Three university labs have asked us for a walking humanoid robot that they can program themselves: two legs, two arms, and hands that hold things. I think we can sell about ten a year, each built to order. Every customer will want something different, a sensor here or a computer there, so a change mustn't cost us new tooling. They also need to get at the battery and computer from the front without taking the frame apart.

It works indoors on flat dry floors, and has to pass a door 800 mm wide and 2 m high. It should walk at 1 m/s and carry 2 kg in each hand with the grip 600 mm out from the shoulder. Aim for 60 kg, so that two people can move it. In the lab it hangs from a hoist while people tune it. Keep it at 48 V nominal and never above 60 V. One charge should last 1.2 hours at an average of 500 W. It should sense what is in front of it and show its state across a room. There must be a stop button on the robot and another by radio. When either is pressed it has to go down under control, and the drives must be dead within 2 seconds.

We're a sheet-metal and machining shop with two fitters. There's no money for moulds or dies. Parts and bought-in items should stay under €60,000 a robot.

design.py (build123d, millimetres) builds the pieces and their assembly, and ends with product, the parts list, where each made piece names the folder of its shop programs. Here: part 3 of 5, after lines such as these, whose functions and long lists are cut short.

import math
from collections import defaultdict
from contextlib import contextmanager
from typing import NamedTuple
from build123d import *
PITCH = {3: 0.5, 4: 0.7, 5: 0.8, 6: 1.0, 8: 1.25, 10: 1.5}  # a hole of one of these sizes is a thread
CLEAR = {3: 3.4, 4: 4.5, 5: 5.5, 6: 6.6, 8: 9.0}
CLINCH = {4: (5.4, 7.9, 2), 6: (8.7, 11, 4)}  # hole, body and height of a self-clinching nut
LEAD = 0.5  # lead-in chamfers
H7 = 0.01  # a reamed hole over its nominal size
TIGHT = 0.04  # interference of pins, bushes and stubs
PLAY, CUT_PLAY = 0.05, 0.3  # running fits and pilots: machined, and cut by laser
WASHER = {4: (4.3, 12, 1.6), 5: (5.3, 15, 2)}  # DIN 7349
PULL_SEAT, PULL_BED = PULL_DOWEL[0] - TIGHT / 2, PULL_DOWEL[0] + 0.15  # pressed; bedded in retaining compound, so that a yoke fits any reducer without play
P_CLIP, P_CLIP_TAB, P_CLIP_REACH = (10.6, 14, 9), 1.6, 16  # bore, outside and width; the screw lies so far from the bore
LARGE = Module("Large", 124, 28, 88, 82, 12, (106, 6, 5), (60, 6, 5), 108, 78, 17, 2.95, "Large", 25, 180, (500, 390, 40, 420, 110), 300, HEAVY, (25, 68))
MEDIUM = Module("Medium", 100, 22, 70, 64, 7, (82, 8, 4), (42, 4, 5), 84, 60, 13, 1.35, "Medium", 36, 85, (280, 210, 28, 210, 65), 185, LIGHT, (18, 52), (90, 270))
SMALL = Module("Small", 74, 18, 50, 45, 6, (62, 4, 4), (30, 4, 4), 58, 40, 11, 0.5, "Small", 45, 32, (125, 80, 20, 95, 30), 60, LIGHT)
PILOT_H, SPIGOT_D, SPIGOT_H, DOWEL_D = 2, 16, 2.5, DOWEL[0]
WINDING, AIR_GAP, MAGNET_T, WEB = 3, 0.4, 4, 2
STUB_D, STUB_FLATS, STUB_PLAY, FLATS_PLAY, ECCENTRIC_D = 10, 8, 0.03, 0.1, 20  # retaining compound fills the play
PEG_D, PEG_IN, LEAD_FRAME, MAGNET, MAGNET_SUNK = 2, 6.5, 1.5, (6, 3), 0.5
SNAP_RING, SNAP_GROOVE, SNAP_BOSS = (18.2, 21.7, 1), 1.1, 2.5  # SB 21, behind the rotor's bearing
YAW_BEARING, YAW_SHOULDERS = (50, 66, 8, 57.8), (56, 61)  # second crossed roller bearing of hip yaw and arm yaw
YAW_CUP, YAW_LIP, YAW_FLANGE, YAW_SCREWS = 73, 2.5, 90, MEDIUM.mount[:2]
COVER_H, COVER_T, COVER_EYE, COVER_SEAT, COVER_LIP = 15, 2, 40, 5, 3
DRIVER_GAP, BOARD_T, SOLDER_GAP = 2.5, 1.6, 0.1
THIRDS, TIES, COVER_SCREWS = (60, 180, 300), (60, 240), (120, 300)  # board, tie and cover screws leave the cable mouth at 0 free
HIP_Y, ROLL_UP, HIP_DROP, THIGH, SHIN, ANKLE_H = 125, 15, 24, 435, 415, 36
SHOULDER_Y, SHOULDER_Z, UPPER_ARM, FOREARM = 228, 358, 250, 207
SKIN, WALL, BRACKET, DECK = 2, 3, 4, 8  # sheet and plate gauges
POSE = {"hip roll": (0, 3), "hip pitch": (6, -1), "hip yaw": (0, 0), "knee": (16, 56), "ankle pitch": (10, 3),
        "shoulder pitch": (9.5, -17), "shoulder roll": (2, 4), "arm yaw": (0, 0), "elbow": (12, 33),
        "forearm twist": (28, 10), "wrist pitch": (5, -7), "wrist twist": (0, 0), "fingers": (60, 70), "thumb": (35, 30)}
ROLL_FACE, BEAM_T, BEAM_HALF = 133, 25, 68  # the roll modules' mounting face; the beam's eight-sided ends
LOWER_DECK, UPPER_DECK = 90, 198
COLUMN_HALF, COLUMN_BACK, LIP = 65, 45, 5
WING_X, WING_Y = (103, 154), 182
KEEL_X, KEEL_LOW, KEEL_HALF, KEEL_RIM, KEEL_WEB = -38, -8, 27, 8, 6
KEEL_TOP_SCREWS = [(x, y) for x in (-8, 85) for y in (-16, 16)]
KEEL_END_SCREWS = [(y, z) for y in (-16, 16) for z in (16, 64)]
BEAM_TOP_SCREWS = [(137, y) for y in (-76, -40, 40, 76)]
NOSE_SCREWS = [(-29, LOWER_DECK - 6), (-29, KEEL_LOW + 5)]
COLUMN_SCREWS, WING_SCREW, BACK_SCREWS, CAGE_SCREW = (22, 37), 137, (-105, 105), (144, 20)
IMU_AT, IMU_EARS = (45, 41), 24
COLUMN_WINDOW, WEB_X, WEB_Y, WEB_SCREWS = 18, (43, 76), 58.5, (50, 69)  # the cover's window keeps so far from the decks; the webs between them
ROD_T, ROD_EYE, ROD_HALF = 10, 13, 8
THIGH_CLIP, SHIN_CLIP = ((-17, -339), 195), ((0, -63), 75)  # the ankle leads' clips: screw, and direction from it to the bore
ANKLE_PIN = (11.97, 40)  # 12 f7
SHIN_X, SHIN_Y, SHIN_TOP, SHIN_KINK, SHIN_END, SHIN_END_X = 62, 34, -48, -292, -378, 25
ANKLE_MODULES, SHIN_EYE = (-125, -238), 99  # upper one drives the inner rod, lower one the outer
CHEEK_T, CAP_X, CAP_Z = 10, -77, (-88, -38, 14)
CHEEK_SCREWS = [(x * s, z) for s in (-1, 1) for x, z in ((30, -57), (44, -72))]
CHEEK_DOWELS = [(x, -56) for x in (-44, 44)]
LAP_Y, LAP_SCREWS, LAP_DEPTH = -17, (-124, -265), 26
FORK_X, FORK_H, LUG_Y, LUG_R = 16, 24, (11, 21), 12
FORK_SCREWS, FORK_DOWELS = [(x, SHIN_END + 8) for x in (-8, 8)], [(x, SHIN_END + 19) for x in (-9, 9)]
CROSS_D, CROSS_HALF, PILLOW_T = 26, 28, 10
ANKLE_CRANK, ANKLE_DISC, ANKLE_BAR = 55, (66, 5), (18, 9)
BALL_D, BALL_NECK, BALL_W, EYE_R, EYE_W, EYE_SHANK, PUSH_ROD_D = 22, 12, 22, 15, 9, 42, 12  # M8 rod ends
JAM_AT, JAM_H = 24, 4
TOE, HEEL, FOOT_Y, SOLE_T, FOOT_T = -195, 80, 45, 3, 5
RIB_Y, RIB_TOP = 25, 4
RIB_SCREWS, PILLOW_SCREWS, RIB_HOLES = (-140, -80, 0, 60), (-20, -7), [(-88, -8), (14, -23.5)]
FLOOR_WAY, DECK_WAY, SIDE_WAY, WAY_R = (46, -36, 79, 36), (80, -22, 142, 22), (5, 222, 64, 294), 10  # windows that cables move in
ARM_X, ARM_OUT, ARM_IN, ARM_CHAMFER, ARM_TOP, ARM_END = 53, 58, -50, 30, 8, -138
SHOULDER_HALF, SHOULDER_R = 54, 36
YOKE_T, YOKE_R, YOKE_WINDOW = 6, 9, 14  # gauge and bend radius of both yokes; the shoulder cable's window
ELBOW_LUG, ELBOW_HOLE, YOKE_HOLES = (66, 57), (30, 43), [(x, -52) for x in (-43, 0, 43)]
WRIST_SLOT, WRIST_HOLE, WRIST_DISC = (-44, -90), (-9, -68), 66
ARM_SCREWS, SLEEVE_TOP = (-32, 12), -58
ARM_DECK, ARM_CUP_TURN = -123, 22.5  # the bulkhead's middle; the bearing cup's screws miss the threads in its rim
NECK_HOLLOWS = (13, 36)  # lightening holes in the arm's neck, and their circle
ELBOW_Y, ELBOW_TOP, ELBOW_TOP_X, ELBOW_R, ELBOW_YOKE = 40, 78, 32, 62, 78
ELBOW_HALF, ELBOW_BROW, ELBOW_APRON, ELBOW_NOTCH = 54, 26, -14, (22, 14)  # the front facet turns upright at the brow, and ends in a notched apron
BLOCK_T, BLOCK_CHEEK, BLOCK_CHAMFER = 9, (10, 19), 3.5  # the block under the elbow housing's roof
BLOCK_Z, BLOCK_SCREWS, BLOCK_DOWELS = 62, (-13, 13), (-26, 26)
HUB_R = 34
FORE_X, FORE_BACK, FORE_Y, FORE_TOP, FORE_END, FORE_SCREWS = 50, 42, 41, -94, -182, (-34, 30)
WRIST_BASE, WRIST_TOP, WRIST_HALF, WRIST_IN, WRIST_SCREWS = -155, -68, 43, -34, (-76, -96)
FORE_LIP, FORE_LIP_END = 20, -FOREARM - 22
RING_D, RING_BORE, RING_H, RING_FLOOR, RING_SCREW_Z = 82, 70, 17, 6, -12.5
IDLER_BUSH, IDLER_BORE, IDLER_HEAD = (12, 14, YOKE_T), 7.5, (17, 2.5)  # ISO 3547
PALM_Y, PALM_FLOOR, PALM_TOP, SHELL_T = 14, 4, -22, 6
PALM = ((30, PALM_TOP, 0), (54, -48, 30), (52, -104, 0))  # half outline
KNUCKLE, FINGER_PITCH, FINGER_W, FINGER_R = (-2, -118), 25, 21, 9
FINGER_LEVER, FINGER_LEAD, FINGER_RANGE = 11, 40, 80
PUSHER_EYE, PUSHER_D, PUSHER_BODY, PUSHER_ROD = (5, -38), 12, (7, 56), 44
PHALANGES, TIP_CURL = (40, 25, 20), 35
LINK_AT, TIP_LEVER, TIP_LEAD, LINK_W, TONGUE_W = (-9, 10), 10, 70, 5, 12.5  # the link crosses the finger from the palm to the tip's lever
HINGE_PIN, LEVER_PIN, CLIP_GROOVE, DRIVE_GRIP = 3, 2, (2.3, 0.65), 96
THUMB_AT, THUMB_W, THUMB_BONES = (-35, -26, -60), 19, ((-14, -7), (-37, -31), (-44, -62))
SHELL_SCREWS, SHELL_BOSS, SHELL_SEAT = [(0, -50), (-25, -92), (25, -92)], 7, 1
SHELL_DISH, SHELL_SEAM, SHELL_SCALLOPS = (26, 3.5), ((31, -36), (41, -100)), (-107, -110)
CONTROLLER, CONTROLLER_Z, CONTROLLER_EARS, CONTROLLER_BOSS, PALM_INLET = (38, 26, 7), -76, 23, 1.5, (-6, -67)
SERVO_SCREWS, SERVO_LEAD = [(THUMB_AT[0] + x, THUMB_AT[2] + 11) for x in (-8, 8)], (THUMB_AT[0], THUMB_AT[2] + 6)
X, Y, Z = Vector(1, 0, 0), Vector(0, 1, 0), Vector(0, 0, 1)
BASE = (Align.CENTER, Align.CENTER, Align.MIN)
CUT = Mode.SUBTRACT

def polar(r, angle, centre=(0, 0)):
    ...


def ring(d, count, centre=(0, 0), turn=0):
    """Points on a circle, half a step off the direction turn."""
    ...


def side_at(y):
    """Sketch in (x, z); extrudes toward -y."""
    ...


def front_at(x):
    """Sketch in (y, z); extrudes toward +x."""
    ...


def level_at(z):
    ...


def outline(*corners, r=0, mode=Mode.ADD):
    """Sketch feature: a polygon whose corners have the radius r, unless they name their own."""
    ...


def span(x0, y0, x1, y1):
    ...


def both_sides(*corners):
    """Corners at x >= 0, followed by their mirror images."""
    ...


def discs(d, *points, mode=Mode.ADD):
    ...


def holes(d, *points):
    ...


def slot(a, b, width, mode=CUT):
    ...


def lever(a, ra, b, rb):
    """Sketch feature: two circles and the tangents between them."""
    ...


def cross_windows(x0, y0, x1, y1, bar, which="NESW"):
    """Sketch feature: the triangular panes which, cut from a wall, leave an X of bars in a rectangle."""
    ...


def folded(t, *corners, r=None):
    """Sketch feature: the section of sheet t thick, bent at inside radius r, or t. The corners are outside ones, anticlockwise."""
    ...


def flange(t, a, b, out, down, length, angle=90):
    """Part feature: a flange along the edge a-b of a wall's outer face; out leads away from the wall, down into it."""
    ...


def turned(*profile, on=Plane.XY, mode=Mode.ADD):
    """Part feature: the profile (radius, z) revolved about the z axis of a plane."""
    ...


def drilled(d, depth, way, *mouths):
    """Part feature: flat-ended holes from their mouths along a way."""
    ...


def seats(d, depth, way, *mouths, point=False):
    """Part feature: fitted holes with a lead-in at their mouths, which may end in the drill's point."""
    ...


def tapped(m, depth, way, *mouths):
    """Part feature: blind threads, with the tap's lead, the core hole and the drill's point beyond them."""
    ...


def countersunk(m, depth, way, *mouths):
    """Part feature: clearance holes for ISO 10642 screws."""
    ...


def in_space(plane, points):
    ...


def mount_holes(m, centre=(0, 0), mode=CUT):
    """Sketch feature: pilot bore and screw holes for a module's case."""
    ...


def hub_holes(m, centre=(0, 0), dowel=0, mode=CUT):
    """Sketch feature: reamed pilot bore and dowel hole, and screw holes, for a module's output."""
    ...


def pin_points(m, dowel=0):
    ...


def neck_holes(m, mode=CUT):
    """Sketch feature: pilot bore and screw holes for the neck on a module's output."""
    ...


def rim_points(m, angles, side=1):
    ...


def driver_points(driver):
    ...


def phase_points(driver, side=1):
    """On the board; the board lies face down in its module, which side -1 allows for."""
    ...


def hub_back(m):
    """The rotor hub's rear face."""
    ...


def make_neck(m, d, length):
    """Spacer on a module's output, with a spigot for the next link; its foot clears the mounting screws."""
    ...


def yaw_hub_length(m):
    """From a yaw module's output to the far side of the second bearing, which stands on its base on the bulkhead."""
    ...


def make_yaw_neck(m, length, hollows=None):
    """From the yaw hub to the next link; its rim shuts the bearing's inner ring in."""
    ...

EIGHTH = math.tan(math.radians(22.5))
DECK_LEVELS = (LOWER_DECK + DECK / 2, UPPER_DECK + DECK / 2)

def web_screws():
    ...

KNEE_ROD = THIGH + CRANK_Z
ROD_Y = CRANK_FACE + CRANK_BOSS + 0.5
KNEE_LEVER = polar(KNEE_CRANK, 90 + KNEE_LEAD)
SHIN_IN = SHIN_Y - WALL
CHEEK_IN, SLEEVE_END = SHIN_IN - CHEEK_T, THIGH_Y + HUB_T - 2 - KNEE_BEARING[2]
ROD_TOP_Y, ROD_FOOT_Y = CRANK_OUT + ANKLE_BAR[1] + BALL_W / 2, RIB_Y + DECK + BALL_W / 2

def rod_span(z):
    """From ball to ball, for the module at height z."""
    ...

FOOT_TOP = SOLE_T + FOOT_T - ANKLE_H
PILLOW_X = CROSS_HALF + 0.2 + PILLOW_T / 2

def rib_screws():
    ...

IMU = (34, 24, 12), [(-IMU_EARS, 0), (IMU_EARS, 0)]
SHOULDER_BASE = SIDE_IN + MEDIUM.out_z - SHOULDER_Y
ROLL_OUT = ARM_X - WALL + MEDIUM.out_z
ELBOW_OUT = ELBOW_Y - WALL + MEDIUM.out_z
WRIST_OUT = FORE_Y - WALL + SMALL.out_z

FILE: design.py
ARM_FACE, FORE_FACE = ARM_DECK + DECK / 2, FORE_TOP - DECK
ARM_NECK = ARM_FACE - SMALL.out_z + UPPER_ARM - ELBOW_TOP  # with its yaw hub
FORE_NECK = -ELBOW_YOKE - YOKE_T - FORE_FACE - SMALL.out_z
IDLER_PIN = MEDIUM.out_z - WALL + YOKE_T + 1.6 + IDLER_HEAD[1]


def make_idler_pin():
    """A hollow journal. It floats on its screw, finds the bush's axis, and is then clamped to the wall on z = 0."""
    r, bore, head, neck = (IDLER_BUSH[0] - PLAY / 2) / 2, IDLER_BORE / 2, IDLER_HEAD[0] / 2, IDLER_PIN - IDLER_HEAD[1]
    with BuildPart() as pin:
        turned((bore, 0), (r - 0.3, 0), (r, 0.3), (r, neck), (head, neck), (head, IDLER_PIN - LEAD), (head - LEAD, IDLER_PIN), (bore, IDLER_PIN))
    return pin.part


def make_shoulder_yoke():
    """From the pitch output round the upper arm: roll output behind, plain bush in front. The arm's cable passes through the rear bend."""
    x, y, bend = ROLL_OUT + YOKE_T, SHOULDER_BASE, YOKE_T + YOKE_R
    with BuildPart() as yoke:
        with BuildSketch(level_at(-SHOULDER_HALF)):
            folded(YOKE_T, (-x, y + 20), (-x, y), (x, y), (x, y + 20), r=YOKE_R)
        extrude(amount=2 * SHOULDER_HALF)
        with BuildSketch(front_at(-x), front_at(ROLL_OUT)):
            outline((y + 20, -SHOULDER_HALF), (-40, -SHOULDER_HALF, 30), polar(SHOULDER_R, -76), polar(SHOULDER_R, 76), (-40, SHOULDER_HALF, 30), (y + 20, SHOULDER_HALF))
            discs(2 * SHOULDER_R, (0, 0))
        extrude(amount=YOKE_T)
        seats(IDLER_BUSH[1] + H7, YOKE_T, X, (-x, 0, 0))
        for plane, hole, way in ((front_at(ROLL_OUT), (y + bend, 0), (y - bend, 0)), (side_at(y + YOKE_T), (x - bend, 0), (x + bend, 0))):
            with BuildSketch(plane):
                hub_holes(MEDIUM, mode=Mode.ADD)
                discs(PULL_BED, *pin_points(MEDIUM))
                slot(hole, way, YOKE_WINDOW, mode=Mode.ADD)
            extrude(amount=YOKE_T, mode=CUT)
        with Locations((x - bend / 2, y + bend / 2, 0)):
            Box(bend, bend, YOKE_WINDOW, mode=CUT)
    return yoke.part


def arm_corners(off=0):
    x, y = ARM_X - off, ARM_OUT - off
    return (x, ARM_IN), (x, y), (ARM_CHAMFER - ARM_X + off * EIGHTH, y), (-x, ARM_OUT - ARM_CHAMFER - off * EIGHTH), (-x, ARM_IN)


def make_upper_arm():
    """Holds the roll module on its rear wall."""
    with BuildPart() as shell:
        with BuildSketch(level_at(ARM_END - 2)):
            folded(WALL, *arm_corners())
        extrude(amount=ARM_TOP - ARM_END + 2)
        with BuildSketch(front_at(ARM_X - WALL)):
            discs(MEDIUM.d, (0, 0))
        extrude(amount=WALL)
        with BuildSketch(front_at(ARM_X - WALL)):
            mount_holes(MEDIUM, mode=Mode.ADD)
        extrude(amount=WALL, mode=CUT)
        with BuildSketch(front_at(-ARM_X)):
            outline((ARM_IN, ARM_TOP), (18, ARM_TOP), (12, 30, 10), (-20, 30, 10))
        extrude(amount=WALL)
        drilled(CLINCH[6][0], WALL, X, (-ARM_X, 0, 0))
        drilled(CLEAR[4], 2 * ARM_X, X, *((-ARM_X, y, ARM_DECK) for y in ARM_SCREWS))
    return shell.part


def make_arm_sleeve():
    """Vented cover over the lower half of the upper arm."""
    corners, low = arm_corners(-SKIN), ARM_END - 2
    a, b = Vector(*corners[2]), Vector(*corners[3])
    with BuildPart() as sleeve:
        with BuildSketch(level_at(low)):
            folded(SKIN, *corners)
        extrude(amount=SLEEVE_TOP - low)
        with BuildSketch(Plane((a + b) / 2 + Z * (SLEEVE_TOP + low) / 2, x_dir=Z, z_dir=Y - X)):
            with GridLocations(36, 14, 2, 2):
                SlotOverall(30, 6)
        extrude(amount=-SKIN, mode=CUT)
        drilled(CLEAR[4], 2 * (ARM_X + SKIN), X, *((-ARM_X - SKIN, y, ARM_DECK) for y in ARM_SCREWS))
    return sleeve.part

def make_arm_bulkhead():
    """Carries the arm yaw module above and its second bearing below; about its own middle plane."""
    with BuildPart() as plate:
        with BuildSketch(level_at(-DECK / 2)):
            outline(*both_sides(*arm_corners(WALL)[2:]), r=4)
            holes(SMALL.pilot + CUT_PLAY, (0, 0))
            holes(4, *ring(*YAW_SCREWS, turn=ARM_CUP_TURN))
        extrude(amount=DECK)
        countersunk(4, DECK, Z, *in_space(level_at(-DECK / 2), ring(*SMALL.mount[:2])))
        for s in (-1, 1):
            tapped(4, 8, -X * s, *((s * (ARM_X - WALL), y, 0) for y in ARM_SCREWS))
    return plate.part


def make_arm_neck():
    return make_yaw_neck(SMALL, ARM_NECK - yaw_hub_length(SMALL), NECK_HOLLOWS)


def block_points(xs, y):
    return [(x, y, BLOCK_Z) for x in xs]


def make_elbow_block():
    """Clamped to the arm's neck under the housing's roof, and milled to fit between its walls; two dowels bring it the elbow's torque."""
    y, top, (wide, deep), c = ELBOW_Y - WALL, ELBOW_TOP - WALL, BLOCK_CHEEK, BLOCK_CHAMFER
    with BuildPart() as block:
        with BuildSketch(front_at(-ELBOW_TOP_X)):
            outline(*both_sides((y - c, top), (y, top - c), (y, top - deep, 1), (y - wide, top - deep, 1), (y - wide, top - BLOCK_T, 8.5)))
        extrude(amount=2 * ELBOW_TOP_X)
        drilled(CLEAR[4], BLOCK_T, -Z, *in_space(level_at(top), ring(*SMALL.hub[:2])))
        drilled(PULL_SEAT, 2 * wide, -Y, *block_points(BLOCK_DOWELS, y))
        for s in (-1, 1):
            drilled(4, 2 * wide, -Y * s, *block_points(BLOCK_SCREWS, s * y))
    return block.part


def make_forearm_neck():
    return make_neck(SMALL, 44, FORE_NECK)


def make_elbow_housing():
    """Under the arm's neck; holds the elbow module on its +y wall."""
    r, x, top, between = ELBOW_R, ELBOW_TOP_X, ELBOW_TOP, ELBOW_Y - WALL - LEAD
    with BuildPart() as housing:
        with BuildSketch(front_at(-x)):
            folded(WALL, (ELBOW_Y, top - 12), (ELBOW_Y, top), (-ELBOW_Y, top), (-ELBOW_Y, top - 12))
        extrude(amount=2 * x)
        with BuildSketch(side_at(ELBOW_Y), side_at(WALL - ELBOW_Y)):
            outline(*both_sides((x + 12, top - 12, 2), (r, ELBOW_BROW, 8), (r, -24, 20), (26, -r + 2, 20)))
        extrude(amount=WALL)
        with BuildSketch(side_at(ELBOW_Y)):
            outline((x, ELBOW_LUG[1]), (x, 12), (r, 12), (*ELBOW_LUG, 3))
        extrude(amount=WALL)
        half = ELBOW_Y - 3 * WALL - 1
        with BuildSketch(level_at(top)):
            outline(*span(-x - WALL, -half, x + WALL, half))
        extrude(amount=-WALL)
        flange(WALL, (x + WALL, -half, top), (x + WALL, half, top), X, -Z, 52, 62)
        ridge, brow = Vector(-x - 7, 0, top), Vector(-r, 0, ELBOW_BROW)
        with BuildSketch(side_at(between)):
            folded(WALL, (-x - 1, top), (ridge.X, top), (-r, ELBOW_BROW), (-r, ELBOW_APRON))
        extrude(amount=2 * between)
        with BuildSketch(front_at(-r)):
            for s in (-1, 1):
                outline(*span(s * half, top - 2 * WALL, s * ELBOW_Y, top))
            outline(*span(-ELBOW_NOTCH[0], ELBOW_APRON - WALL, *ELBOW_NOTCH), r=WALL - LEAD)
        extrude(amount=r - x - LEAD, mode=CUT)
        with BuildSketch(Plane(ridge, x_dir=brow - ridge, z_dir=(brow - ridge).cross(Y))):
            for s in (-1, 1):
                outline((0, s * half), (11, s * half, 1.5), (11, s * between), (0, s * between))
        extrude(amount=WALL, mode=CUT)
        drilled(PULL_SEAT, WALL, -Y, *block_points(BLOCK_DOWELS, ELBOW_Y))
        for s in (-1, 1):
            countersunk(4, WALL, -Y * s, *block_points(BLOCK_SCREWS, s * ELBOW_Y))
        with BuildSketch(side_at(ELBOW_Y)):
            mount_holes(MEDIUM, mode=Mode.ADD)
            discs(CLEAR[4], ELBOW_HOLE)
        extrude(amount=WALL, mode=CUT)
        with BuildSketch(side_at(WALL - ELBOW_Y)):
            discs(CLINCH[6][0], (0, 0))
            outline(*span(-24, 28, 24, 48), r=8)
        extrude(amount=WALL, mode=CUT)
        with BuildSketch(level_at(top)):
            neck_holes(SMALL, mode=Mode.ADD)
        extrude(amount=-WALL, mode=CUT)
    return housing.part


def make_elbow_yoke():
    y, low, half = ELBOW_OUT + YOKE_T, -ELBOW_YOKE - YOKE_T, ELBOW_HALF
    with BuildPart() as yoke:
        with BuildSketch(front_at(-half)):
            folded(YOKE_T, (-y, -55), (-y, low), (y, low), (y, -55), r=YOKE_R)
        extrude(amount=2 * half)
        for plane, r in ((side_at(y), HUB_R), (side_at(-ELBOW_OUT), 17)):
            with BuildSketch(plane):
                outline(*both_sides((half, -55), (half, -38, 4), (HUB_R, -32, 4), (r, 0)))
                discs(2 * r, (0, 0))
            extrude(amount=YOKE_T)
        with BuildSketch(side_at(y)):
            hub_holes(MEDIUM, dowel=90, mode=Mode.ADD)
            discs(PULL_BED, *pin_points(MEDIUM, 90))
            discs(CLEAR[4], *YOKE_HOLES)
        extrude(amount=YOKE_T, mode=CUT)
        seats(IDLER_BUSH[1] + H7, YOKE_T, Y, (0, -y, 0))
        with BuildSketch(level_at(low)):
            neck_holes(SMALL, mode=Mode.ADD)
        extrude(amount=YOKE_T, mode=CUT)
    return yoke.part


def make_forearm_frame():
    """X-braced channel; its outer side runs on between two lips, to hold the wrist pitch module."""
    top, wrist, back, lip = FORE_TOP + 2, (0, -FOREARM), FORE_BACK + WALL, FORE_Y - FORE_LIP
    outer_side = (back, lip), (back, FORE_Y), (-FORE_X, FORE_Y)
    with BuildPart() as frame:
        with BuildSketch(level_at(FORE_END)):
            folded(WALL, *outer_side, (-FORE_X, -FORE_Y), (FORE_BACK, -FORE_Y))
        extrude(amount=top - FORE_END)
        with BuildSketch(level_at(FORE_END)):
            folded(WALL, *outer_side, (-FORE_X, lip))
        extrude(amount=FORE_LIP_END - FORE_END)
        with BuildSketch(side_at(FORE_Y)):
            outline((3 * WALL - FORE_X, FORE_LIP_END), (-20, -FOREARM - 42, 20), (18, -FOREARM - 42, 20), (back - 3 * WALL, FORE_LIP_END))
        extrude(amount=WALL)
        with BuildSketch(side_at(FORE_Y)):
            cross_windows(-FORE_X + 14, FORE_END + 2, FORE_BACK - 11, FORE_FACE - 4, 11, "NEW")
            discs(CLEAR[4], *((x, FORE_TOP - DECK / 2) for x in FORE_SCREWS))
        extrude(amount=2 * FORE_Y, mode=CUT)
        with BuildSketch(side_at(FORE_Y)):
            mount_holes(SMALL, wrist, mode=Mode.ADD)
            outline((-2.5, -161), (-11, -172), (6, -172), r=1.5)
        extrude(amount=WALL, mode=CUT)
        with BuildSketch(front_at(-FORE_X)):
            cross_windows(-FORE_Y + 14, FORE_END + 8, FORE_Y - 14, FORE_FACE - 4, 9)
        extrude(amount=WALL, mode=CUT)
    return frame.part


def make_forearm_bulkhead():
    y = FORE_Y - WALL
    with BuildPart() as plate:
        with BuildSketch(level_at(FORE_FACE)):
            outline(*span(WALL - FORE_X + 0.5, -y, FORE_BACK - 0.5, y), r=4)
            mount_holes(SMALL)
        extrude(amount=DECK)
        for s in (-1, 1):
            tapped(4, 8, -Y * s, *((x, s * y, FORE_TOP - DECK / 2) for x in FORE_SCREWS))
    return plate.part


def make_wrist_lever():
    """From the wrist pitch output down between the wrist bracket's walls."""
    x, low = WRIST_HALF - WALL, WRIST_SCREWS[-1] - 6
    with BuildPart() as plate:
        with BuildSketch(side_at(WRIST_OUT + DECK)):
            outline(*both_sides((x, low, 2), (x, WRIST_TOP, 2), (24, WRIST_TOP + 12, 16), (24, 0)))
            discs(2 * HUB_R, (0, 0))
            hub_holes(SMALL, dowel=90)
            holes(CLEAR[4], *ring(50, 8), WRIST_HOLE)
            slot(*((0, z) for z in WRIST_SLOT), 6)  # as narrow as the beam cuts this plate
        extrude(amount=DECK)
        for s in (-1, 1):
            tapped(4, 8, -X * s, *((s * x, WRIST_OUT + DECK / 2, z) for z in WRIST_SCREWS))
    return plate.part


def make_wrist_disc():
    """Lies on the lever's hub, under the screws."""
    with BuildPart() as disc:
        with BuildSketch():
            Circle(WRIST_DISC / 2)
            holes(11, (0, 0))
            holes(CLEAR[4], *ring(*SMALL.hub[:2]), *ring(50, 8))
        extrude(amount=WALL)
    return disc.part


def make_wrist_bracket():
    """Holds the wrist twist module on its floor, between two walls with arched windows."""
    x, out, low = WRIST_HALF, WRIST_OUT + DECK + 2, WRIST_BASE - WALL
    with BuildPart() as bracket:
        with BuildSketch(side_at(out)):
            folded(WALL, (-x, WRIST_TOP), (-x, low), (x, low), (x, WRIST_TOP))
        extrude(amount=out - WRIST_IN)
        with BuildSketch(front_at(-x)):
            outline((-8, low + 14, 3), (20, low + 14, 3), (20, WRIST_TOP - 9, 13.5), (-8, WRIST_TOP - 9, 13.5))
            discs(CLEAR[4], *((WRIST_OUT + DECK / 2, z) for z in WRIST_SCREWS))
        extrude(amount=2 * x, mode=CUT)
        with BuildSketch(level_at(low)):
            mount_holes(SMALL, mode=Mode.ADD)
        extrude(amount=WALL, mode=CUT)
    return bracket.part


# ================================================================ hand, from the wrist twist output; its back looks along +y
FINGERS = ("index", "middle", "ring", "little")
FINGER_X = [(k - 1.5) * FINGER_PITCH for k in range(len(FINGERS))]
LUG_W = FINGER_PITCH - FINGER_W - 0.6
KNUCKLE_GRIP = 4 * FINGER_PITCH + LUG_W
LINK_PIN = (KNUCKLE[0] + LINK_AT[0], KNUCKLE[1] + LINK_AT[1])
MIDDLE_JOINT = (0, -PHALANGES[0])
FINGER_LINK = math.dist(LINK_AT, polar(TIP_LEVER, TIP_LEAD, MIDDLE_JOINT))


def tip_lead(curl):
    """Where the tip's lever points, seen from the palm, when the finger is curled so far."""
    joint = polar(PHALANGES[0], -90 - curl)
    d = math.dist(LINK_AT, joint)
    return math.degrees(math.atan2(LINK_AT[1] - joint[1], LINK_AT[0] - joint[0]) - math.acos((TIP_LEVER**2 + d**2 - FINGER_LINK**2) / (2 * TIP_LEVER * d)))


def controller_screws():
    return [(s * CONTROLLER_EARS, CONTROLLER_Z) for s in (-1, 1)]


def ring_screws():
    return [Vector(*polar(1, 45 + 90 * k)) for k in range(4)]


def make_wrist_ring():
    r, bore, pilot = RING_D / 2, RING_BORE / 2, (SPIGOT_D + PLAY) / 2
    with BuildPart() as cup:
        turned((pilot + LEAD, 0), (22, 0), (22, -2), (r - 1, -2), (r, -3), (r, 1 - RING_H), (r - 1, -RING_H), (bore + LEAD, -RING_H), (bore, LEAD - RING_H),
               (bore, -RING_FLOOR), (pilot, -RING_FLOOR), (pilot, -LEAD))
        drilled(CLEAR[4], RING_FLOOR, -Z, *ring(*SMALL.hub[:2]))
        drilled(DOWEL_D + 0.2, RING_FLOOR, -Z, (SMALL.hub[0] / 2, 0))
        for way in ring_screws():
            drilled(3.2, r - bore + 1, -way, way * r + Z * RING_SCREW_Z)
    return cup.part


def palm_outline(inset=0):
    outline(*both_sides(*((x - inset, z + dz, r) for (x, z, r), dz in zip(PALM, (-inset * 2, 0, 0)))))


def make_palm():
    """Tray for the finger drives, with the wrist plug and the knuckle lugs."""
    lugs = [(k - 2) * FINGER_PITCH for k in range(5)]
    floor, plug = PALM_FLOOR - PALM_Y, RING_BORE / 2 - 0.25
    with BuildPart() as palm:
        with BuildSketch(side_at(PALM_Y)):
            palm_outline()
        extrude(amount=2 * PALM_Y)
        with BuildSketch(side_at(PALM_Y)):
            palm_outline(3)
        extrude(amount=PALM_Y - floor, mode=CUT)
        turned((0, PALM_TOP), (30, PALM_TOP), (plug + 3, -RING_H - 2), (plug + 3, -RING_H), (plug, -RING_H), (plug, -RING_FLOOR - 1.5), (plug - 1, -RING_FLOOR - 0.5), (plug - 9, -RING_FLOOR - 0.5),
               (plug - 9, -RING_H - 1), (0, -RING_H - 1))
        with BuildSketch(*(front_at(x - LUG_W / 2) for x in lugs)):
            outline((-PALM_Y, PALM[2][1] + 8), (-PALM_Y, PALM[2][1]), polar(FINGER_R, 190, KNUCKLE), polar(FINGER_R, -25, KNUCKLE), (PALM_Y, PALM[2][1]), (PALM_Y, PALM[2][1] + 8))
            discs(2 * FINGER_R, KNUCKLE)
            discs(7.4, LINK_PIN)
        extrude(amount=LUG_W)
        with BuildSketch(front_at(-DRIVE_GRIP / 2)):
            outline(*span(floor, PUSHER_EYE[1] - 4, PUSHER_EYE[0] + 5, PUSHER_EYE[1] + 6))
        extrude(amount=DRIVE_GRIP)
        with BuildSketch(*(front_at(x - 2.75) for x in FINGER_X)):
            outline(*span(0, PUSHER_EYE[1] - 5, PALM_Y, PUSHER_EYE[1] + 5))
        extrude(amount=5.5, mode=CUT)
        with BuildSketch(side_at(PALM_Y - SHELL_BOSS)):
            discs(8.6, *SHELL_SCREWS)
        extrude(amount=2 * PALM_Y - SHELL_BOSS)
        with BuildSketch(side_at(floor + CONTROLLER_BOSS)):
            discs(6.6, *controller_screws())
        extrude(amount=CONTROLLER_BOSS)
        drilled(3.2, 2 * PALM_Y, Y, *in_space(side_at(-PALM_Y), SHELL_SCREWS))
        drilled(6, PALM_Y + SHELL_SEAT, Y, *in_space(side_at(-PALM_Y), SHELL_SCREWS))
        drilled(CLEAR[3], PALM_FLOOR, Y, *in_space(side_at(-PALM_Y), SERVO_SCREWS))
        drilled(4.5, PALM_FLOOR, Y, *in_space(side_at(-PALM_Y), [SERVO_LEAD]))
        drilled(1.7, PALM_FLOOR + CONTROLLER_BOSS, Y, *in_space(side_at(-PALM_Y), controller_screws()))
        drilled(7.5, 15, X, (PALM[2][0] - 8, *PALM_INLET))
        drilled(HINGE_PIN + 0.2, 120, X, *((-60, *p) for p in (KNUCKLE, LINK_PIN, PUSHER_EYE)))
        for way in ring_screws():
            drilled(2.3, 10, -way, way * plug + Z * RING_SCREW_Z)
    return palm.part


def make_hand_shell():
    with BuildPart() as shell:
        with BuildSketch(side_at(PALM_Y)):
            outline(*both_sides((PALM[0][0], PALM_TOP - 0.5, 10), PALM[1], (PALM[2][0], PALM[2][1] - 4, 8), (0, PALM[2][1] - 10, 100)))
        extrude(amount=-SHELL_T)
        fillet(shell.faces().sort_by(Axis.Y)[-1].edges(), SHELL_T - 1.5)
        with BuildSketch(side_at(PALM_Y)):
            discs(FINGER_PITCH - 1, *((x, SHELL_SCALLOPS[abs(x) < FINGER_PITCH]) for x in FINGER_X))
        extrude(amount=2 - SHELL_T)
        with BuildSketch(side_at(PALM_Y + SHELL_T)):
            for s in (-1, 1):
                slot(*((s * x, z) for x, z in SHELL_SEAM), 1, mode=Mode.ADD)
        extrude(amount=0.6, mode=CUT)
        drilled(*SHELL_DISH, -Y, (SHELL_SCREWS[0][0], PALM_Y + SHELL_T, SHELL_SCREWS[0][1]))
        with BuildSketch(side_at(PALM_Y)):
            discs(7, *SHELL_SCREWS)
        extrude(amount=SHELL_BOSS)
        drilled(2.3, SHELL_BOSS + 1, Y, *in_space(side_at(PALM_Y - SHELL_BOSS), SHELL_SCREWS))
    return shell.part


def make_finger():
    """The first bone, about the knuckle: two cheeks joined by its back, with a lever for the drive and a fork for the tip."""
    pin, fork = polar(FINGER_LEVER, FINGER_LEAD), MIDDLE_JOINT[1] + TIP_LEVER + 4
    with BuildPart() as finger:
        with BuildSketch(Plane.YZ):
            lever((0, 0), FINGER_R, MIDDLE_JOINT, FINGER_R - 0.5)
            lever((0, 0), FINGER_R, pin, 3.5)
        extrude(amount=FINGER_W / 2, both=True)
        with BuildSketch(Plane.YZ):
            outline((-16, 16), (-16, fork), (6.3, fork), (2.5, -4), (16, -4), (16, 16))
        extrude(amount=LINK_W / 2 + 0.25, both=True, mode=CUT)
        with BuildSketch(Plane.YZ):
            outline(*span(-16, fork, 16, MIDDLE_JOINT[1] - 16))
        extrude(amount=TONGUE_W / 2 + 0.25, both=True, mode=CUT)
        drilled(HINGE_PIN + 0.3, FINGER_W, X, (-FINGER_W / 2, 0, 0))
        for d, p in ((LEVER_PIN, pin), (HINGE_PIN, MIDDLE_JOINT)):
            seats(d - TIGHT, FINGER_W, X, (-FINGER_W / 2, *p))
    return finger.part


def make_finger_tip():
    """The two outer bones in one, about the middle joint, with a slotted lever for the link."""
    bend, pin = (0, -PHALANGES[1]), polar(TIP_LEVER, TIP_LEAD)
    with BuildPart() as tip:
        with BuildSketch(Plane.YZ):
            lever((0, 0), 8, bend, 7)
            lever((0, 0), 6, pin, 3.4)
        extrude(amount=TONGUE_W / 2, both=True)
        with BuildSketch(Plane.YZ):
            slot((0, -FINGER_R - 8), bend, 15.5, mode=Mode.ADD)
        extrude(amount=FINGER_W / 2 - 1, both=True)
        with BuildSketch(Plane.YZ):
            lever(bend, 7.2, polar(PHALANGES[2], -90 - TIP_CURL, bend), 6.5)
        extrude(amount=FINGER_W / 2 - 2, both=True)
        with BuildSketch(Plane.YZ):
            outline(*span(-16, -4, 16, 16))
        extrude(amount=LINK_W / 2 + 0.25, both=True, mode=CUT)
        drilled(HINGE_PIN + 0.3, TONGUE_W, X, (-TONGUE_W / 2, 0, 0))
        seats(LEVER_PIN - TIGHT, TONGUE_W, X, (-TONGUE_W / 2, *pin))
    return tip.part


def make_finger_link():
    """About its pin in the palm; it curls the tip as the finger closes."""
    end = (0, -FINGER_LINK)
    with BuildPart() as link:
        with BuildSketch(Plane.YZ):
            slot((0, 0), end, 4.5, mode=Mode.ADD)
            discs(6.6, (0, 0), end)
            holes(HINGE_PIN + 0.3, (0, 0))
            holes(LEVER_PIN + 0.3, end)
        extrude(amount=LINK_W / 2, both=True)
    return link.part


def make_pusher_case():
    """About its rear eye; the rod leaves toward -z."""
    with BuildPart() as case:
        with BuildSketch(Plane.YZ):
            slot((0, 0), (0, -PUSHER_BODY[0]), 7, mode=Mode.ADD)
            holes(3.1, (0, 0))
        extrude(amount=2.5, both=True)
        turned(*span(0, -PUSHER_BODY[1], PUSHER_D / 2, -PUSHER_BODY[0]))
        drilled(4.1, PUSHER_BODY[1] - 16, Z, (0, 0, -PUSHER_BODY[1]))
    return case.part


def make_pusher_rod():
    """About its eye."""
    with BuildPart() as rod:
        Cylinder(2, PUSHER_ROD, align=BASE)
        Cylinder(3, 5, rotation=(0, 90, 0))
        Cylinder(1.05, 5, rotation=(0, 90, 0), mode=CUT)
    return rod.part


def make_hand_controller():
    with BuildPart() as unit:
        Box(*CONTROLLER, align=BASE)
        with BuildSketch(level_at(CONTROLLER_BOSS)):
            SlotCenterToCenter(2 * CONTROLLER_EARS, 7)
            holes(2.4, (-CONTROLLER_EARS, 0), (CONTROLLER_EARS, 0))
        extrude(amount=3 - CONTROLLER_BOSS)
    return unit.part


def servo_threads():
    return [(x - THUMB_AT[0], -PALM_Y - THUMB_AT[1], z - THUMB_AT[2]) for x, z in SERVO_SCREWS]


def make_thumb_servo():
    """About its output, on the palm's inner face; its axis lies along the hand."""
    with BuildPart() as case:
        with BuildSketch(level_at(3)):
            outline(*span(-15, -10, 15, -PALM_Y - THUMB_AT[1]), r=3)
        extrude(amount=26)
        drilled(8.1, 6, Z, (0, 0, 3))
        drilled(3, 6, -Y, *servo_threads())
    return case.part


def make_thumb_horn():
    """The servo's output shaft, with two flats."""
    with BuildPart() as horn:
        turned((0, 8.9), (4, 8.9), (4, 2.8), (7, 2.8), (7, 0), (0, 0))
        with BuildSketch():
            Circle(4)
            Rectangle(8, 6, mode=Mode.INTERSECT)
        extrude(amount=-5)
        drilled(3, 8, Z, (0, 0, -5))
    return horn.part


def make_thumb():
    """Under its servo's horn, reaching out along -x; it swings round in front of the index and middle fingers."""
    root, joint, tip = THUMB_BONES
    with BuildPart() as thumb:
        with BuildSketch(side_at(THUMB_W / 2)):
            lever(root, 6.9, joint, 10.5)
            slot((-4, root[1] + 1), (root[0], root[1] + 1), 11, mode=Mode.ADD)
        extrude(amount=THUMB_W)
        turned(*span(0, -12, 11, 0))
        with BuildSketch(side_at(THUMB_W / 2 - 1.5)):
            lever(joint, 9, tip, 7.5)
        extrude(amount=THUMB_W - 3)
        with BuildSketch():
            Circle(4.15)
            Rectangle(9, 6.3, mode=Mode.INTERSECT)
        extrude(amount=-5.3, mode=CUT)
        drilled(CLEAR[3], 12, -Z, (0, 0, 0))
        drilled(6.2, 12, -Z, (0, 0, -9))
    return thumb.part


# ================================================================ putting it together
places, bodies, frames, modules = defaultdict(list), {}, {}, {}
joints, joins, couples, loops, drives, cables, end_stops, order = [], [], [], [], [], [], [], []
open_steps = [order]
HERE = Location()


def at(origin, z=Z, x=None):
    """The place at an origin whose z axis points along z."""
    return Plane(origin, x_dir=x, z_dir=z).location


def plain(vector):
    return [round(v, 8) + 0.0 for v in vector]


@contextmanager
def group(name):
    """What is put inside is built aside, to be fitted as "@name"."""
    steps = []
    open_steps.append(steps)
    yield "@" + name
    open_steps.pop()
    open_steps[-1].append({"group": name, "steps": steps})


class Link:
    """A rigid body with its frame. With side -1, all that is placed on it is mirrored in y."""

    def __init__(self, name, frame, side=1):
        self.name, self.frame, self.side = name, frame, side
        bodies.setdefault(name, [])
        frames.setdefault(name, frame)

    def sided(self, v):
        v = Vector(v)
        return Vector(v.X, self.side * v.Y, v.Z)

    def world(self, place):
        p = Plane(place)
        return self.frame * at(self.sided(p.origin), self.sided(p.z_dir), self.sided(p.x_dir))

    def point(self, p):
        return plain(Plane(self.frame).from_local_coords(self.sided(p)))

    def way(self, v):
        return plain(Plane(self.frame).from_local_coords(self.sided(v)) - self.frame.position)

    def within(self, place):
        """The same body, with its frame at a place."""
        return Link(self.name, self.world(place), self.side)

    def handed(self, piece):
        return f"{piece} {'right' if self.side > 0 else 'left'}"

    def either(self, axis):
        """A piece that is symmetric in another plane serves the left side turned half round this axis."""
        return HERE if self.side > 0 else Location((0, 0, 0), tuple(axis), 180)

    def joint(self, kind, name, body, place, axis, limits=None):
        """The next link, with its frame at a place."""
        joints.append({"name": name, "type": kind, "on": self.name, "moves": body, "at": self.point(place.position), "axis": self.way(axis)} | ({"range": limits} if limits else {}))
        return Link(body, self.world(place), self.side)

    def close(self, other, origin, **more):
        loops.append({"between": [self.name, other.name], "at": self.point(origin), **more})

    def hinge(self, name, body, origin, axis, limits=None, pose=0):
        place = Pos(origin) * Location((0, 0, 0), tuple(axis), pose)
        return self.joint("hinge", name, body, place, axis * self.side, limits and [round(v - pose, 2) for v in limits])

    def axis(self, joint, body, origin, axis, limits):
        return self.hinge(self.called(joint), self.called(body), origin, axis, limits, POSE[joint][self.side < 0])

    def called(self, name):
        return f"{'right' if self.side > 0 else 'left'} {name}"

    def place(self, piece, place=HERE):
        places[piece].append(self.world(place))
        bodies[self.name].append(f"{piece}-{len(places[piece])}")
        return bodies[self.name][-1]

    def fit(self, copies, *moves):
        """A step of the assembly; the moves lead from its place outward."""
        step = {"put": [copies] if isinstance(copies, str) else list(copies)}
        if len(moves) == 1:
            step |= {"from": self.way(Vector(moves[0]).normalized()), "travel": round(Vector(moves[0]).length)}
        elif moves:
            step["path"] = [self.way(move) for move in moves]
        open_steps[-1].append(step)

    def put(self, piece, *moves, place=HERE):
        copy = self.place(piece, place)
        self.fit(copy, *moves)
        return copy

    def screws(self, piece, way, *seats, travel=25):
        """Screws whose heads bear at the seats and look along the way."""
        copies = [self.place(piece, at(p, way)) for p in seats]
        self.fit(copies, way * travel)
        return copies


TIE_SCREW = {"Large": 35, "Medium": 30, "Small": 30}


class Drive:
    """A joint module with its case on one link and its output on the other; face is its mounting face on the first."""

    def __init__(self, m, joint, speed, case, output, face, out_face=None, works=None):
        self.m, self.case = m, case.within(face)
        self.output = output.within(out_face or face)
        modules[joint], size, body = self, m.name, self.case
        rotor = body.hinge(f"{joint} rotor", f"{joint} rotor", (0, 0, 0), Z)
        floor = Pos(0, 0, -m.gear - WEB)
        board, driver = level_at(m.back - DRIVER_GAP), m.driver
        with group(f"{joint} module") as self.group:
            housing = body.put(f"{size} module housing")
            rings = body.place("Rotor bearing outer ring", floor), rotor.place("Rotor bearing inner ring", floor)
            body.fit(rings, -Z * 40)
            press(body, "Snap ring", housing, -Z * 2, floor * Pos(0, 0, -SNAP_RING[2]), join="clamp")
            with group(f"{joint} rotor") as armature:
                hub = rotor.put(f"{size} rotor hub")
                shaft = rotor.put(f"{size} rotor shaft", Z * 20)
                magnets = rotor.put(f"{size} rotor", Z * 50)
                magnet = rotor.put("Encoder magnet", -Z * 10, place=Pos(0, 0, hub_back(m) + MAGNET_SUNK))
            body.fit(armature, -Z * 60)
            gear, self.flange, eccentric = body.place(f"{m.gearing} reducer case"), self.output.place(f"{m.gearing} reducer output"), rotor.place(f"{m.gearing} reducer eccentric")
            body.fit([gear, self.flange, eccentric], Z * 40)
            body.screws(f"Tie screw M3x{TIE_SCREW[size]}", -Z, *in_space(level_at(m.back), rim_points(m, TIES, body.side)), travel=45)
            stator = body.put(f"{size} stator", -Z * 40)
            with group(f"{joint} cover") as back:
                body.put(f"{size} module cover")
                with group(f"{joint} driver") as fitted:
                    bare = body.put(driver.name, place=at(board.origin, -Z, X))
                    press(body, driver.socket, bare, Z, *(at(p, -Z) for p in in_space(board, phase_points(driver, -body.side))), join="solder")
                body.fit(fitted, Z * 20)
                body.screws("Board screw", Z, *in_space(board, driver_points(driver)), travel=15)
            body.fit(back, -Z * 20)
            body.screws("Cap screw M3x10", -Z, *in_space(level_at(m.back - COVER_SEAT), rim_points(m, COVER_SCREWS, body.side)))
        joins.extend([[stator, housing, "glue"], [magnets, hub, "glue"], [magnet, hub, "glue"], [shaft, hub, "press"], [shaft, rings[1], "press"],
                      [rings[0], housing, "glue"], [shaft, eccentric, "glue"]])
        about = next(j for j in joints if j["name"] == joint)
        sense = (1 if about["on"] == case.name else -1) * round(Vector(about["axis"]).dot(Vector(body.way(Z * body.side))))
        couples.append({"follows": f"{joint} rotor", "drive": joint, "ratio": -m.ratio * sense, "between": [eccentric, self.flange], "unit": True})
        drives.append({"joint": joint, "by": [stator, magnets], "rated": m.rated, "peak": m.peak, "speed": speed, "brake": False} | (works or {}))

    def socket(self, s):
        """One of the driver's two sockets for power and CAN, or between them a large driver's fused branches, and the way that a cable leaves it."""
        driver = self.m.driver
        return self.case, Vector(driver.plug_x, s * driver.plug_y, self.m.back - DRIVER_GAP - BOARD_T - driver.plug_h), X

    def neck(self, piece, above=0):
        self.output.put(piece, Z * 30, place=Pos(0, 0, self.m.out_z + above))

    def steady(self, hub, screw, turn=0):
        """A second crossed roller bearing on the far side of the bulkhead, which takes the limb's bending together with the reducer's."""
        seat, plate = self.output.put(hub, Z * 30, place=Pos(0, 0, self.m.out_z)), self.case.within(Pos(0, 0, DECK) * Rot(0, 0, turn))
        plate.put("Yaw bearing base", Z * 30)
        with group(plate.called(f"{hub.lower()} bearing")) as housed:
            cup = plate.put("Yaw bearing cup", place=Pos(0, 0, BRACKET))
            joins.append([bearing("Yaw bearing", plate, self.output, cup, at((0, 0, BRACKET + YAW_BEARING[2]), -Z), "glue"), seat, "glue"])
        plate.fit(housed, Z * 30)
        plate.screws(screw, Z, *in_space(level_at(2 * BRACKET), ring(*YAW_SCREWS)), travel=30)

    def mount(self, wall, *moves, head="Button"):
        """Fit the module behind a wall of that thickness, and screw it on."""
        self.case.fit(self.group, *(moves or [-Z * 100]))
        self.fasten(wall, head)

    def fasten(self, wall, head="Button"):
        self.case.screws(screw_for(self.m.mount[2], wall, head), Z, *in_space(level_at(wall), ring(*self.m.mount[:2])))

    def couple(self, wall, yoke=None):
        """Screw what lies on the output to it, with cap screws of class 12.9: at 8 kN in M5 and 5 kN in M4 their friction holds the peak torque.

        On a yoke of soft sheet hard washers spread that load, and two dowels bear the peak torque without friction.
        """
        m, face = self.m, level_at(self.m.out_z + wall)
        under = WASHER[m.hub[2]][2] if yoke else 0
        if yoke:
            self.output.screws(f"Hard washer M{m.hub[2]}", Z, *in_space(face, ring(*m.hub[:2])), travel=10)
        self.output.screws(screw_for(m.hub[2], wall + under, "Cap"), Z, *in_space(face.offset(under), ring(*m.hub[:2])), travel=wall + 15)
        if yoke and m.pins:
            pins = press(self.output, "Pull dowel", self.flange, Z, *(at(p, -Z) for p in in_space(face, pin_points(m))))
            joins.extend([pin, yoke, "glue"] for pin in pins)


def screw_for(m, wall, head="Button"):
    """The stock screw that leaves 6 to 11 of thread beyond a wall."""
    length = next(n for n in (10, 12, 16, 20, 25, 30, 35, 40, 45, 50, 60, 65) if n >= wall + (6 if m == 4 else 7))
    return f"{head} screw M{m}x{length}"


def copies(piece, shape):
    return [place * shape for place in places[piece]]


def female(d, mouths, way, depth):
    return [{"male": False, "d": d, "pitch": PITCH[d], "from": plain(p), "to": plain(Vector(p) + way * depth)} for p in mouths]


def male(d, pitch, start, end):
    return [{"male": True, "d": d, "pitch": pitch, "from": [0, 0, start], "to": [0, 0, end]}]


def made(name, material, finish=None, **more):
    return {name: {"folder": name.lower().replace(" ", "_"), "material": material, "finish": finish or material, **more}}


def bought(name, what, finish=None, grams=None, **more):
    return {name: {"bought": what} | ({"finish": finish} if finish else {}) | ({"grams": grams} if grams else {}) | more}


SHEET, PLATE, STRONG, TOUGH = "aluminium 5052-H32", "aluminium 6061-T6", "aluminium 7075-T6", "alloy steel 42CrMo4"
BLACK, DARK, GREY = "#17181b paint", "#3d4248 paint", "#7b858e paint"
DARK_ANODISED = "dark grey anodised aluminium"


def module_pieces(m):
    size, grams = m.name, m.grams
    reducer = f"cycloidal reducer {m.d} mm, {m.ratio}:1, {m.peak} N m peak, with crossed roller output bearing for {m.tilt} N m of tilt, seal, and input bore {STUB_D} with two flats"
    motor = f"frameless brushless motor {m.stator_d} x {m.stack}, 48 V, {m.torque} N m rated, with contact pins"
    case_threads = female(m.mount[2], in_space(Plane.XY, ring(*m.mount[:2])), -Z, 11) + female(3, in_space(level_at(-m.gear), rim_points(m, TIES)), Z, 10)
    return (made(f"{size} module housing", PLATE, DARK_ANODISED) | made(f"{size} rotor shaft", TOUGH, "zinc steel") | made(f"{size} rotor hub", STRONG)
            | made(f"{size} module cover", "PA12", "#2b2d31 plastic" if size == LARGE.name else "#a5102c plastic")
            | bought(f"{m.gearing} reducer case", reducer, BLACK, grams[0], material=STRONG, threads=case_threads)
            | bought(f"{m.gearing} reducer output", reducer, "steel", grams[1], material="alloy steel 42CrMo4", threads=female(m.hub[2], in_space(level_at(m.out_z), ring(*m.hub[:2])), -Z, 12))
            | bought(f"{m.gearing} reducer eccentric", reducer, "steel", grams[2], material="bearing steel 100Cr6")
            | bought(f"{size} stator", motor, "copper", grams[3]) | bought(f"{size} rotor", motor, "steel", grams[4]))


def press(link, piece, into, way, *where, join="press"):
    """Bushes, pins, clinch nuts and the like, pushed in from along a way."""
    pressed = [link.place(piece, place) for place in where]
    link.fit(pressed, way * 20)
    joins.extend([copy, into, join] for copy in pressed)
    return pressed


def dowels(link, into, way, face, points):
    """Dowels pressed into a face, which stand out along a way for a wall."""
    press(link, "Dowel", into, way, *(at(p + way * WALL, -way) for p in in_space(face, points)))


def bearing(name, outer, inner, housing, place, join="press"):
    """A bearing pressed or bonded into a housing from along its z axis; gives its inner ring."""
    rings = outer.place(f"{name} outer ring", place), Link(inner.name, outer.frame, outer.side).place(f"{name} inner ring", place)
    outer.fit(rings, Plane(place).z_dir * 20)
    joins.append([rings[0], housing, join])
    return rings[1]


def clipped(link, clip, y, way, overhanging=False):
    """A P-clip on the face at y that looks along a way. Turned over, its bore lies beside the plate's edge."""
    (x, z), angle = clip
    seat, (u, w) = Vector(x, y, z), polar(1, angle)
    head = seat + way * P_CLIP_TAB
    link.put("P-clip", way * 20, place=at(head, -way, (u, 0, w)) if overhanging else at(seat, way, (u, 0, w)))
    link.screws("Button screw M4x8", way, head, travel=15)


def eared(link, piece, place, ears, screw="Button screw M4x8"):
    """A bought unit screwed down by its ears."""
    unit = link.within(place)
    unit.put(piece, Z * 70)
    unit.screws(screw, Z, *in_space(level_at(3), ears), travel=70)


def guarded(link, plate, piece, face, way):
    """A cable guard glued into a window; the face is the plate's, with the plane that the window is drawn in."""
    middle = face.from_local_coords(((way[0] + way[2]) / 2, (way[1] + way[3]) / 2))
    press(link, piece, plate, face.z_dir, at(middle, face.z_dir, X), join="glue")

def build_pelvis(pelvis, waist):
    pelvis.put("Pelvis keel")
    eared(pelvis, "Inertial sensor", at((IMU_AT[0], KEEL_WEB / 2, IMU_AT[1]), Y, X), IMU[1], "Button screw M4x10")
    pelvis.put("Pelvis beam", X * 40)
    pelvis.screws("Button screw M5x16", X, *in_space(front_at(ROLL_FACE), KEEL_END_SCREWS), travel=40)
    with group("lower deck") as deck:
        pelvis.put("Pelvis lower deck")
        pelvis.fit([pelvis.place("Waist web", Pos(0, s * WEB_Y, 0)) for s in (-1, 1)], Z * 20)
        pelvis.screws("Button screw M5x20", -Z, *in_space(level_at(LOWER_DECK), web_screws()))
    pelvis.fit(deck, Z * 20)
    pelvis.screws("Button screw M5x16", Z, *in_space(level_at(LOWER_DECK + DECK), KEEL_TOP_SCREWS + BEAM_TOP_SCREWS))
    pelvis.put("Pelvis nose", -X * 60)
    pelvis.put("Waist cover", -X * 120)
    with group("upper deck") as deck:
        guarded(pelvis, pelvis.put("Pelvis upper deck"), "Deck cable guard", level_at(UPPER_DECK + DECK), DECK_WAY)
        waist.mount(DECK)
    pelvis.fit(deck, Z * 100)
    pelvis.screws("Button screw M5x20", Z, *in_space(level_at(UPPER_DECK + DECK), web_screws()))
    pelvis.put("Pelvis rear frame", X * 70)
    for s in (-1, 1):
        pelvis.screws("Button screw M4x10", Y * s, *in_space(side_at(s * (KEEL_HALF + SKIN)), NOSE_SCREWS))
        pelvis.screws("Button screw M4x10", Y * s, *((x, s * (COLUMN_HALF + WALL), z) for x in COLUMN_SCREWS for z in DECK_LEVELS),
                      *((WING_SCREW, s * (WING_Y + WALL), z) for z in DECK_LEVELS))
    pelvis.screws("Button screw M4x10", X, *((WING_X[1] + WALL, y, z) for y in BACK_SCREWS for z in DECK_LEVELS))


def build_ankle(shin, fork, cranks):
    """Cross, foot, cranks and push rods, onto the closed shin."""
    n, pitch = shin.called, POSE["ankle pitch"][shin.side < 0]
    cross = shin.axis("ankle pitch", "ankle cross", (0, 0, -SHIN), Y, (-30, 30))
    foot = cross.hinge(n("ankle roll"), n("foot"), (0, 0, 0), X, (-20, 20))
    block = cross.put("Ankle cross", -Z * 30, place=cross.either(Z))
    press(cross, "Ankle pin", block, Y * 3, at((0, -ANKLE_PIN[1] / 2, 0), Y))
    for s in (-1, 1):
        with group(n(f"pillow block {s + 2}")) as pillow:
            press(foot, "Bush", foot.put("Pillow block", place=Pos(s * PILLOW_X, 0, 0)), X, at((s * PILLOW_X - PILLOW_T / 2, 0, 0), X))
        foot.fit(pillow, X * s * 20)
    with group(n("foot")) as sole:
        plate = foot.put("Foot plate")
        foot.fit([foot.place("Foot rib", Pos(0, s * (RIB_Y + DECK / 2), 0)) for s in (-1, 1)], Z * 20)
        foot.screws("Countersunk screw M4x12", -Z, *in_space(level_at(FOOT_TOP - FOOT_T), rib_screws()))
        joins.append([foot.put("Sole", -Z * 10), plate, "glue"])
        foot.put("Rod spacer", Z * 30, place=at((-ANKLE_CRANK, 0, 0), Y))
    foot.fit(sole, -Z * 50)
    for s in (-1, 1):
        foot.screws("Button screw M4x16", Y * s, *((x, s * (RIB_Y + DECK), z) for x in (-PILLOW_X, PILLOW_X) for z in PILLOW_SCREWS))
    for s, z, kind, (crank, drive) in zip((-1, 1), ANKLE_MODULES, ("Long", "Short"), cranks):
        drive.output.put("Ankle crank", Z * 20, place=Pos(0, 0, MEDIUM.out_z))
        drive.couple(ANKLE_DISC[1])
        x, up = polar(ANKLE_CRANK, 180 - pitch)
        along = Vector(0, s * (ROD_FOOT_Y - ROD_TOP_Y), -SHIN - z).normalized()
        name, tilt = n(f"{kind.lower()} rod"), Rot(0, -pitch, 0)
        rod = crank.joint("ball", name, name, tilt * at((x, s * ROD_TOP_Y, up), along, X), (tilt * Pos(along)).position)
        far = Pos(0, 0, rod_span(z)) * Rot(180, 0, 0)
        with group(name) as linkage:
            rod.put(f"{kind} push rod")
            for end, link, y in ((HERE, crank, ROD_TOP_Y), (far, foot, ROD_FOOT_Y)):
                tip = rod.within(end)
                with group(f"{name} end at {link.name}") as eye:
                    tip.fit([tip.place("Rod end"), link.place("Rod end ball", at((-ANKLE_CRANK, s * y, 0), Y))])
                    tip.put("Jam nut", Z * 25, place=Pos(0, 0, JAM_AT))
                tip.fit(eye, -Z * 25)
        shin.fit(linkage, Y * s * 40)
        crank.screws("Cap screw M8x30", Y * s, (-ANKLE_CRANK, s * (ROD_TOP_Y + BALL_W / 2), 0), travel=45)
        foot.screws("Cap screw M8x45", Y * s, (-ANKLE_CRANK, s * (ROD_FOOT_Y + BALL_W / 2), 0), travel=60)
        rod.close(foot, far.position, type="ball")


def build_shin(shin, rod):
    """Two shells, each with its module and its knee cheek; the knee's sleeve, the rod's pin and the ankle fork lie between them. Gives the inner shell."""
    n, pitch, cranks, halves, shells = shin.called, POSE["ankle pitch"][shin.side < 0], [], [], []
    for s, z, name, works, other, share in ((-1, ANKLE_MODULES[0], "inner", "ankle roll", "ankle pitch", 2 * ROD_FOOT_Y / ANKLE_CRANK), (1, ANKLE_MODULES[1], "outer", "ankle pitch", "ankle roll", 2)):
        crank = shin.hinge(n(f"{name} crank"), n(f"{name} crank"), (0, 0, z), Y, pose=pitch)
        with group(n(f"{name} shin")) as half:
            shell = shin.put(f"Shin {name} shell", place=shin.either(Z) * Rot(0, 0, 90 - 90 * s))
            if s > 0:
                for k in (-1, 1):
                    press(shin, "Clinch nut M4", shell, -X * k, *(at((k * (SHIN_X - WALL), LAP_Y, z), -X * k) for z in LAP_SCREWS))
            # Both modules serve pitch and roll; each is listed for one, with what the two give at a level foot
            drive = Drive(MEDIUM, n(f"{name} crank"), 530, shin, crank, at((0, s * SHIN_IN, z), Y * s, X), at((0, s * SHIN_IN, 0), Y * s, X),
                          {"joint": n(works), "with": n(other), "rated": round(MEDIUM.rated * share), "peak": round(MEDIUM.peak * share)})
            drive.mount(WALL)
            with group(n(f"{name} cheek")) as pinned:
                cheek = shin.put("Knee cheek" if s > 0 else "Inner knee cheek", place=Pos(0, s * (SHIN_IN - CHEEK_T / 2), 0))
                dowels(shin, cheek, Y * s, side_at(s * SHIN_IN), CHEEK_DOWELS)
                if s < 0:
                    clipped(shin, SHIN_CLIP, -CHEEK_IN, Y)
            shin.fit(pinned, -Y * s * 70)
            shin.screws("Button screw M5x12", Y * s, *in_space(side_at(s * SHIN_Y), CHEEK_SCREWS[2:]))
            if s > 0:
                shin.put("Knee sleeve", -Y * 70, place=at((0, 0, 0), Y))
                with group(n("knee rod")) as link:
                    eyes = rod.put("Knee rod", place=Pos(0, ROD_Y + ROD_T / 2, 0))
                    press(rod, "Bush", eyes, Y, *(at((0, ROD_Y, z), Y) for z in (0, -KNEE_ROD)))
                    shin.put("Knee rod pin", -Y * 30, place=at((KNEE_LEVER[0], 0, KNEE_LEVER[1]), Y))
                shin.fit(link, -Y * 60)
                with group(n("ankle fork")) as lugs:
                    fork = shin.put("Ankle fork")
                    for k in (-1, 1):
                        press(shin, "Bush", fork, Y * k, at((0, k * LUG_Y[0], -SHIN), Y * k))
                        dowels(shin, fork, Y * k, side_at(k * SHIN_IN), FORK_DOWELS)
                shin.fit(lugs, -Y * 4, -Z * 40)
                shin.screws("Button screw M5x12", Y, *in_space(side_at(SHIN_Y), FORK_SCREWS))
        cranks.append((crank, drive))
        halves.append(half)
        shells.append(shell)
    shin.fit(halves[1])
    shin.fit(halves[0], -Y * 90)
    shin.screws("Button screw M5x12", -Y, *in_space(side_at(-SHIN_Y), FORK_SCREWS))
    for k in (-1, 1):
        shin.screws("Button screw M4x10", X * k, *((k * (SHIN_X + WALL), LAP_Y, z) for z in LAP_SCREWS))
    build_ankle(shin, fork, cranks)
    return shells[0]
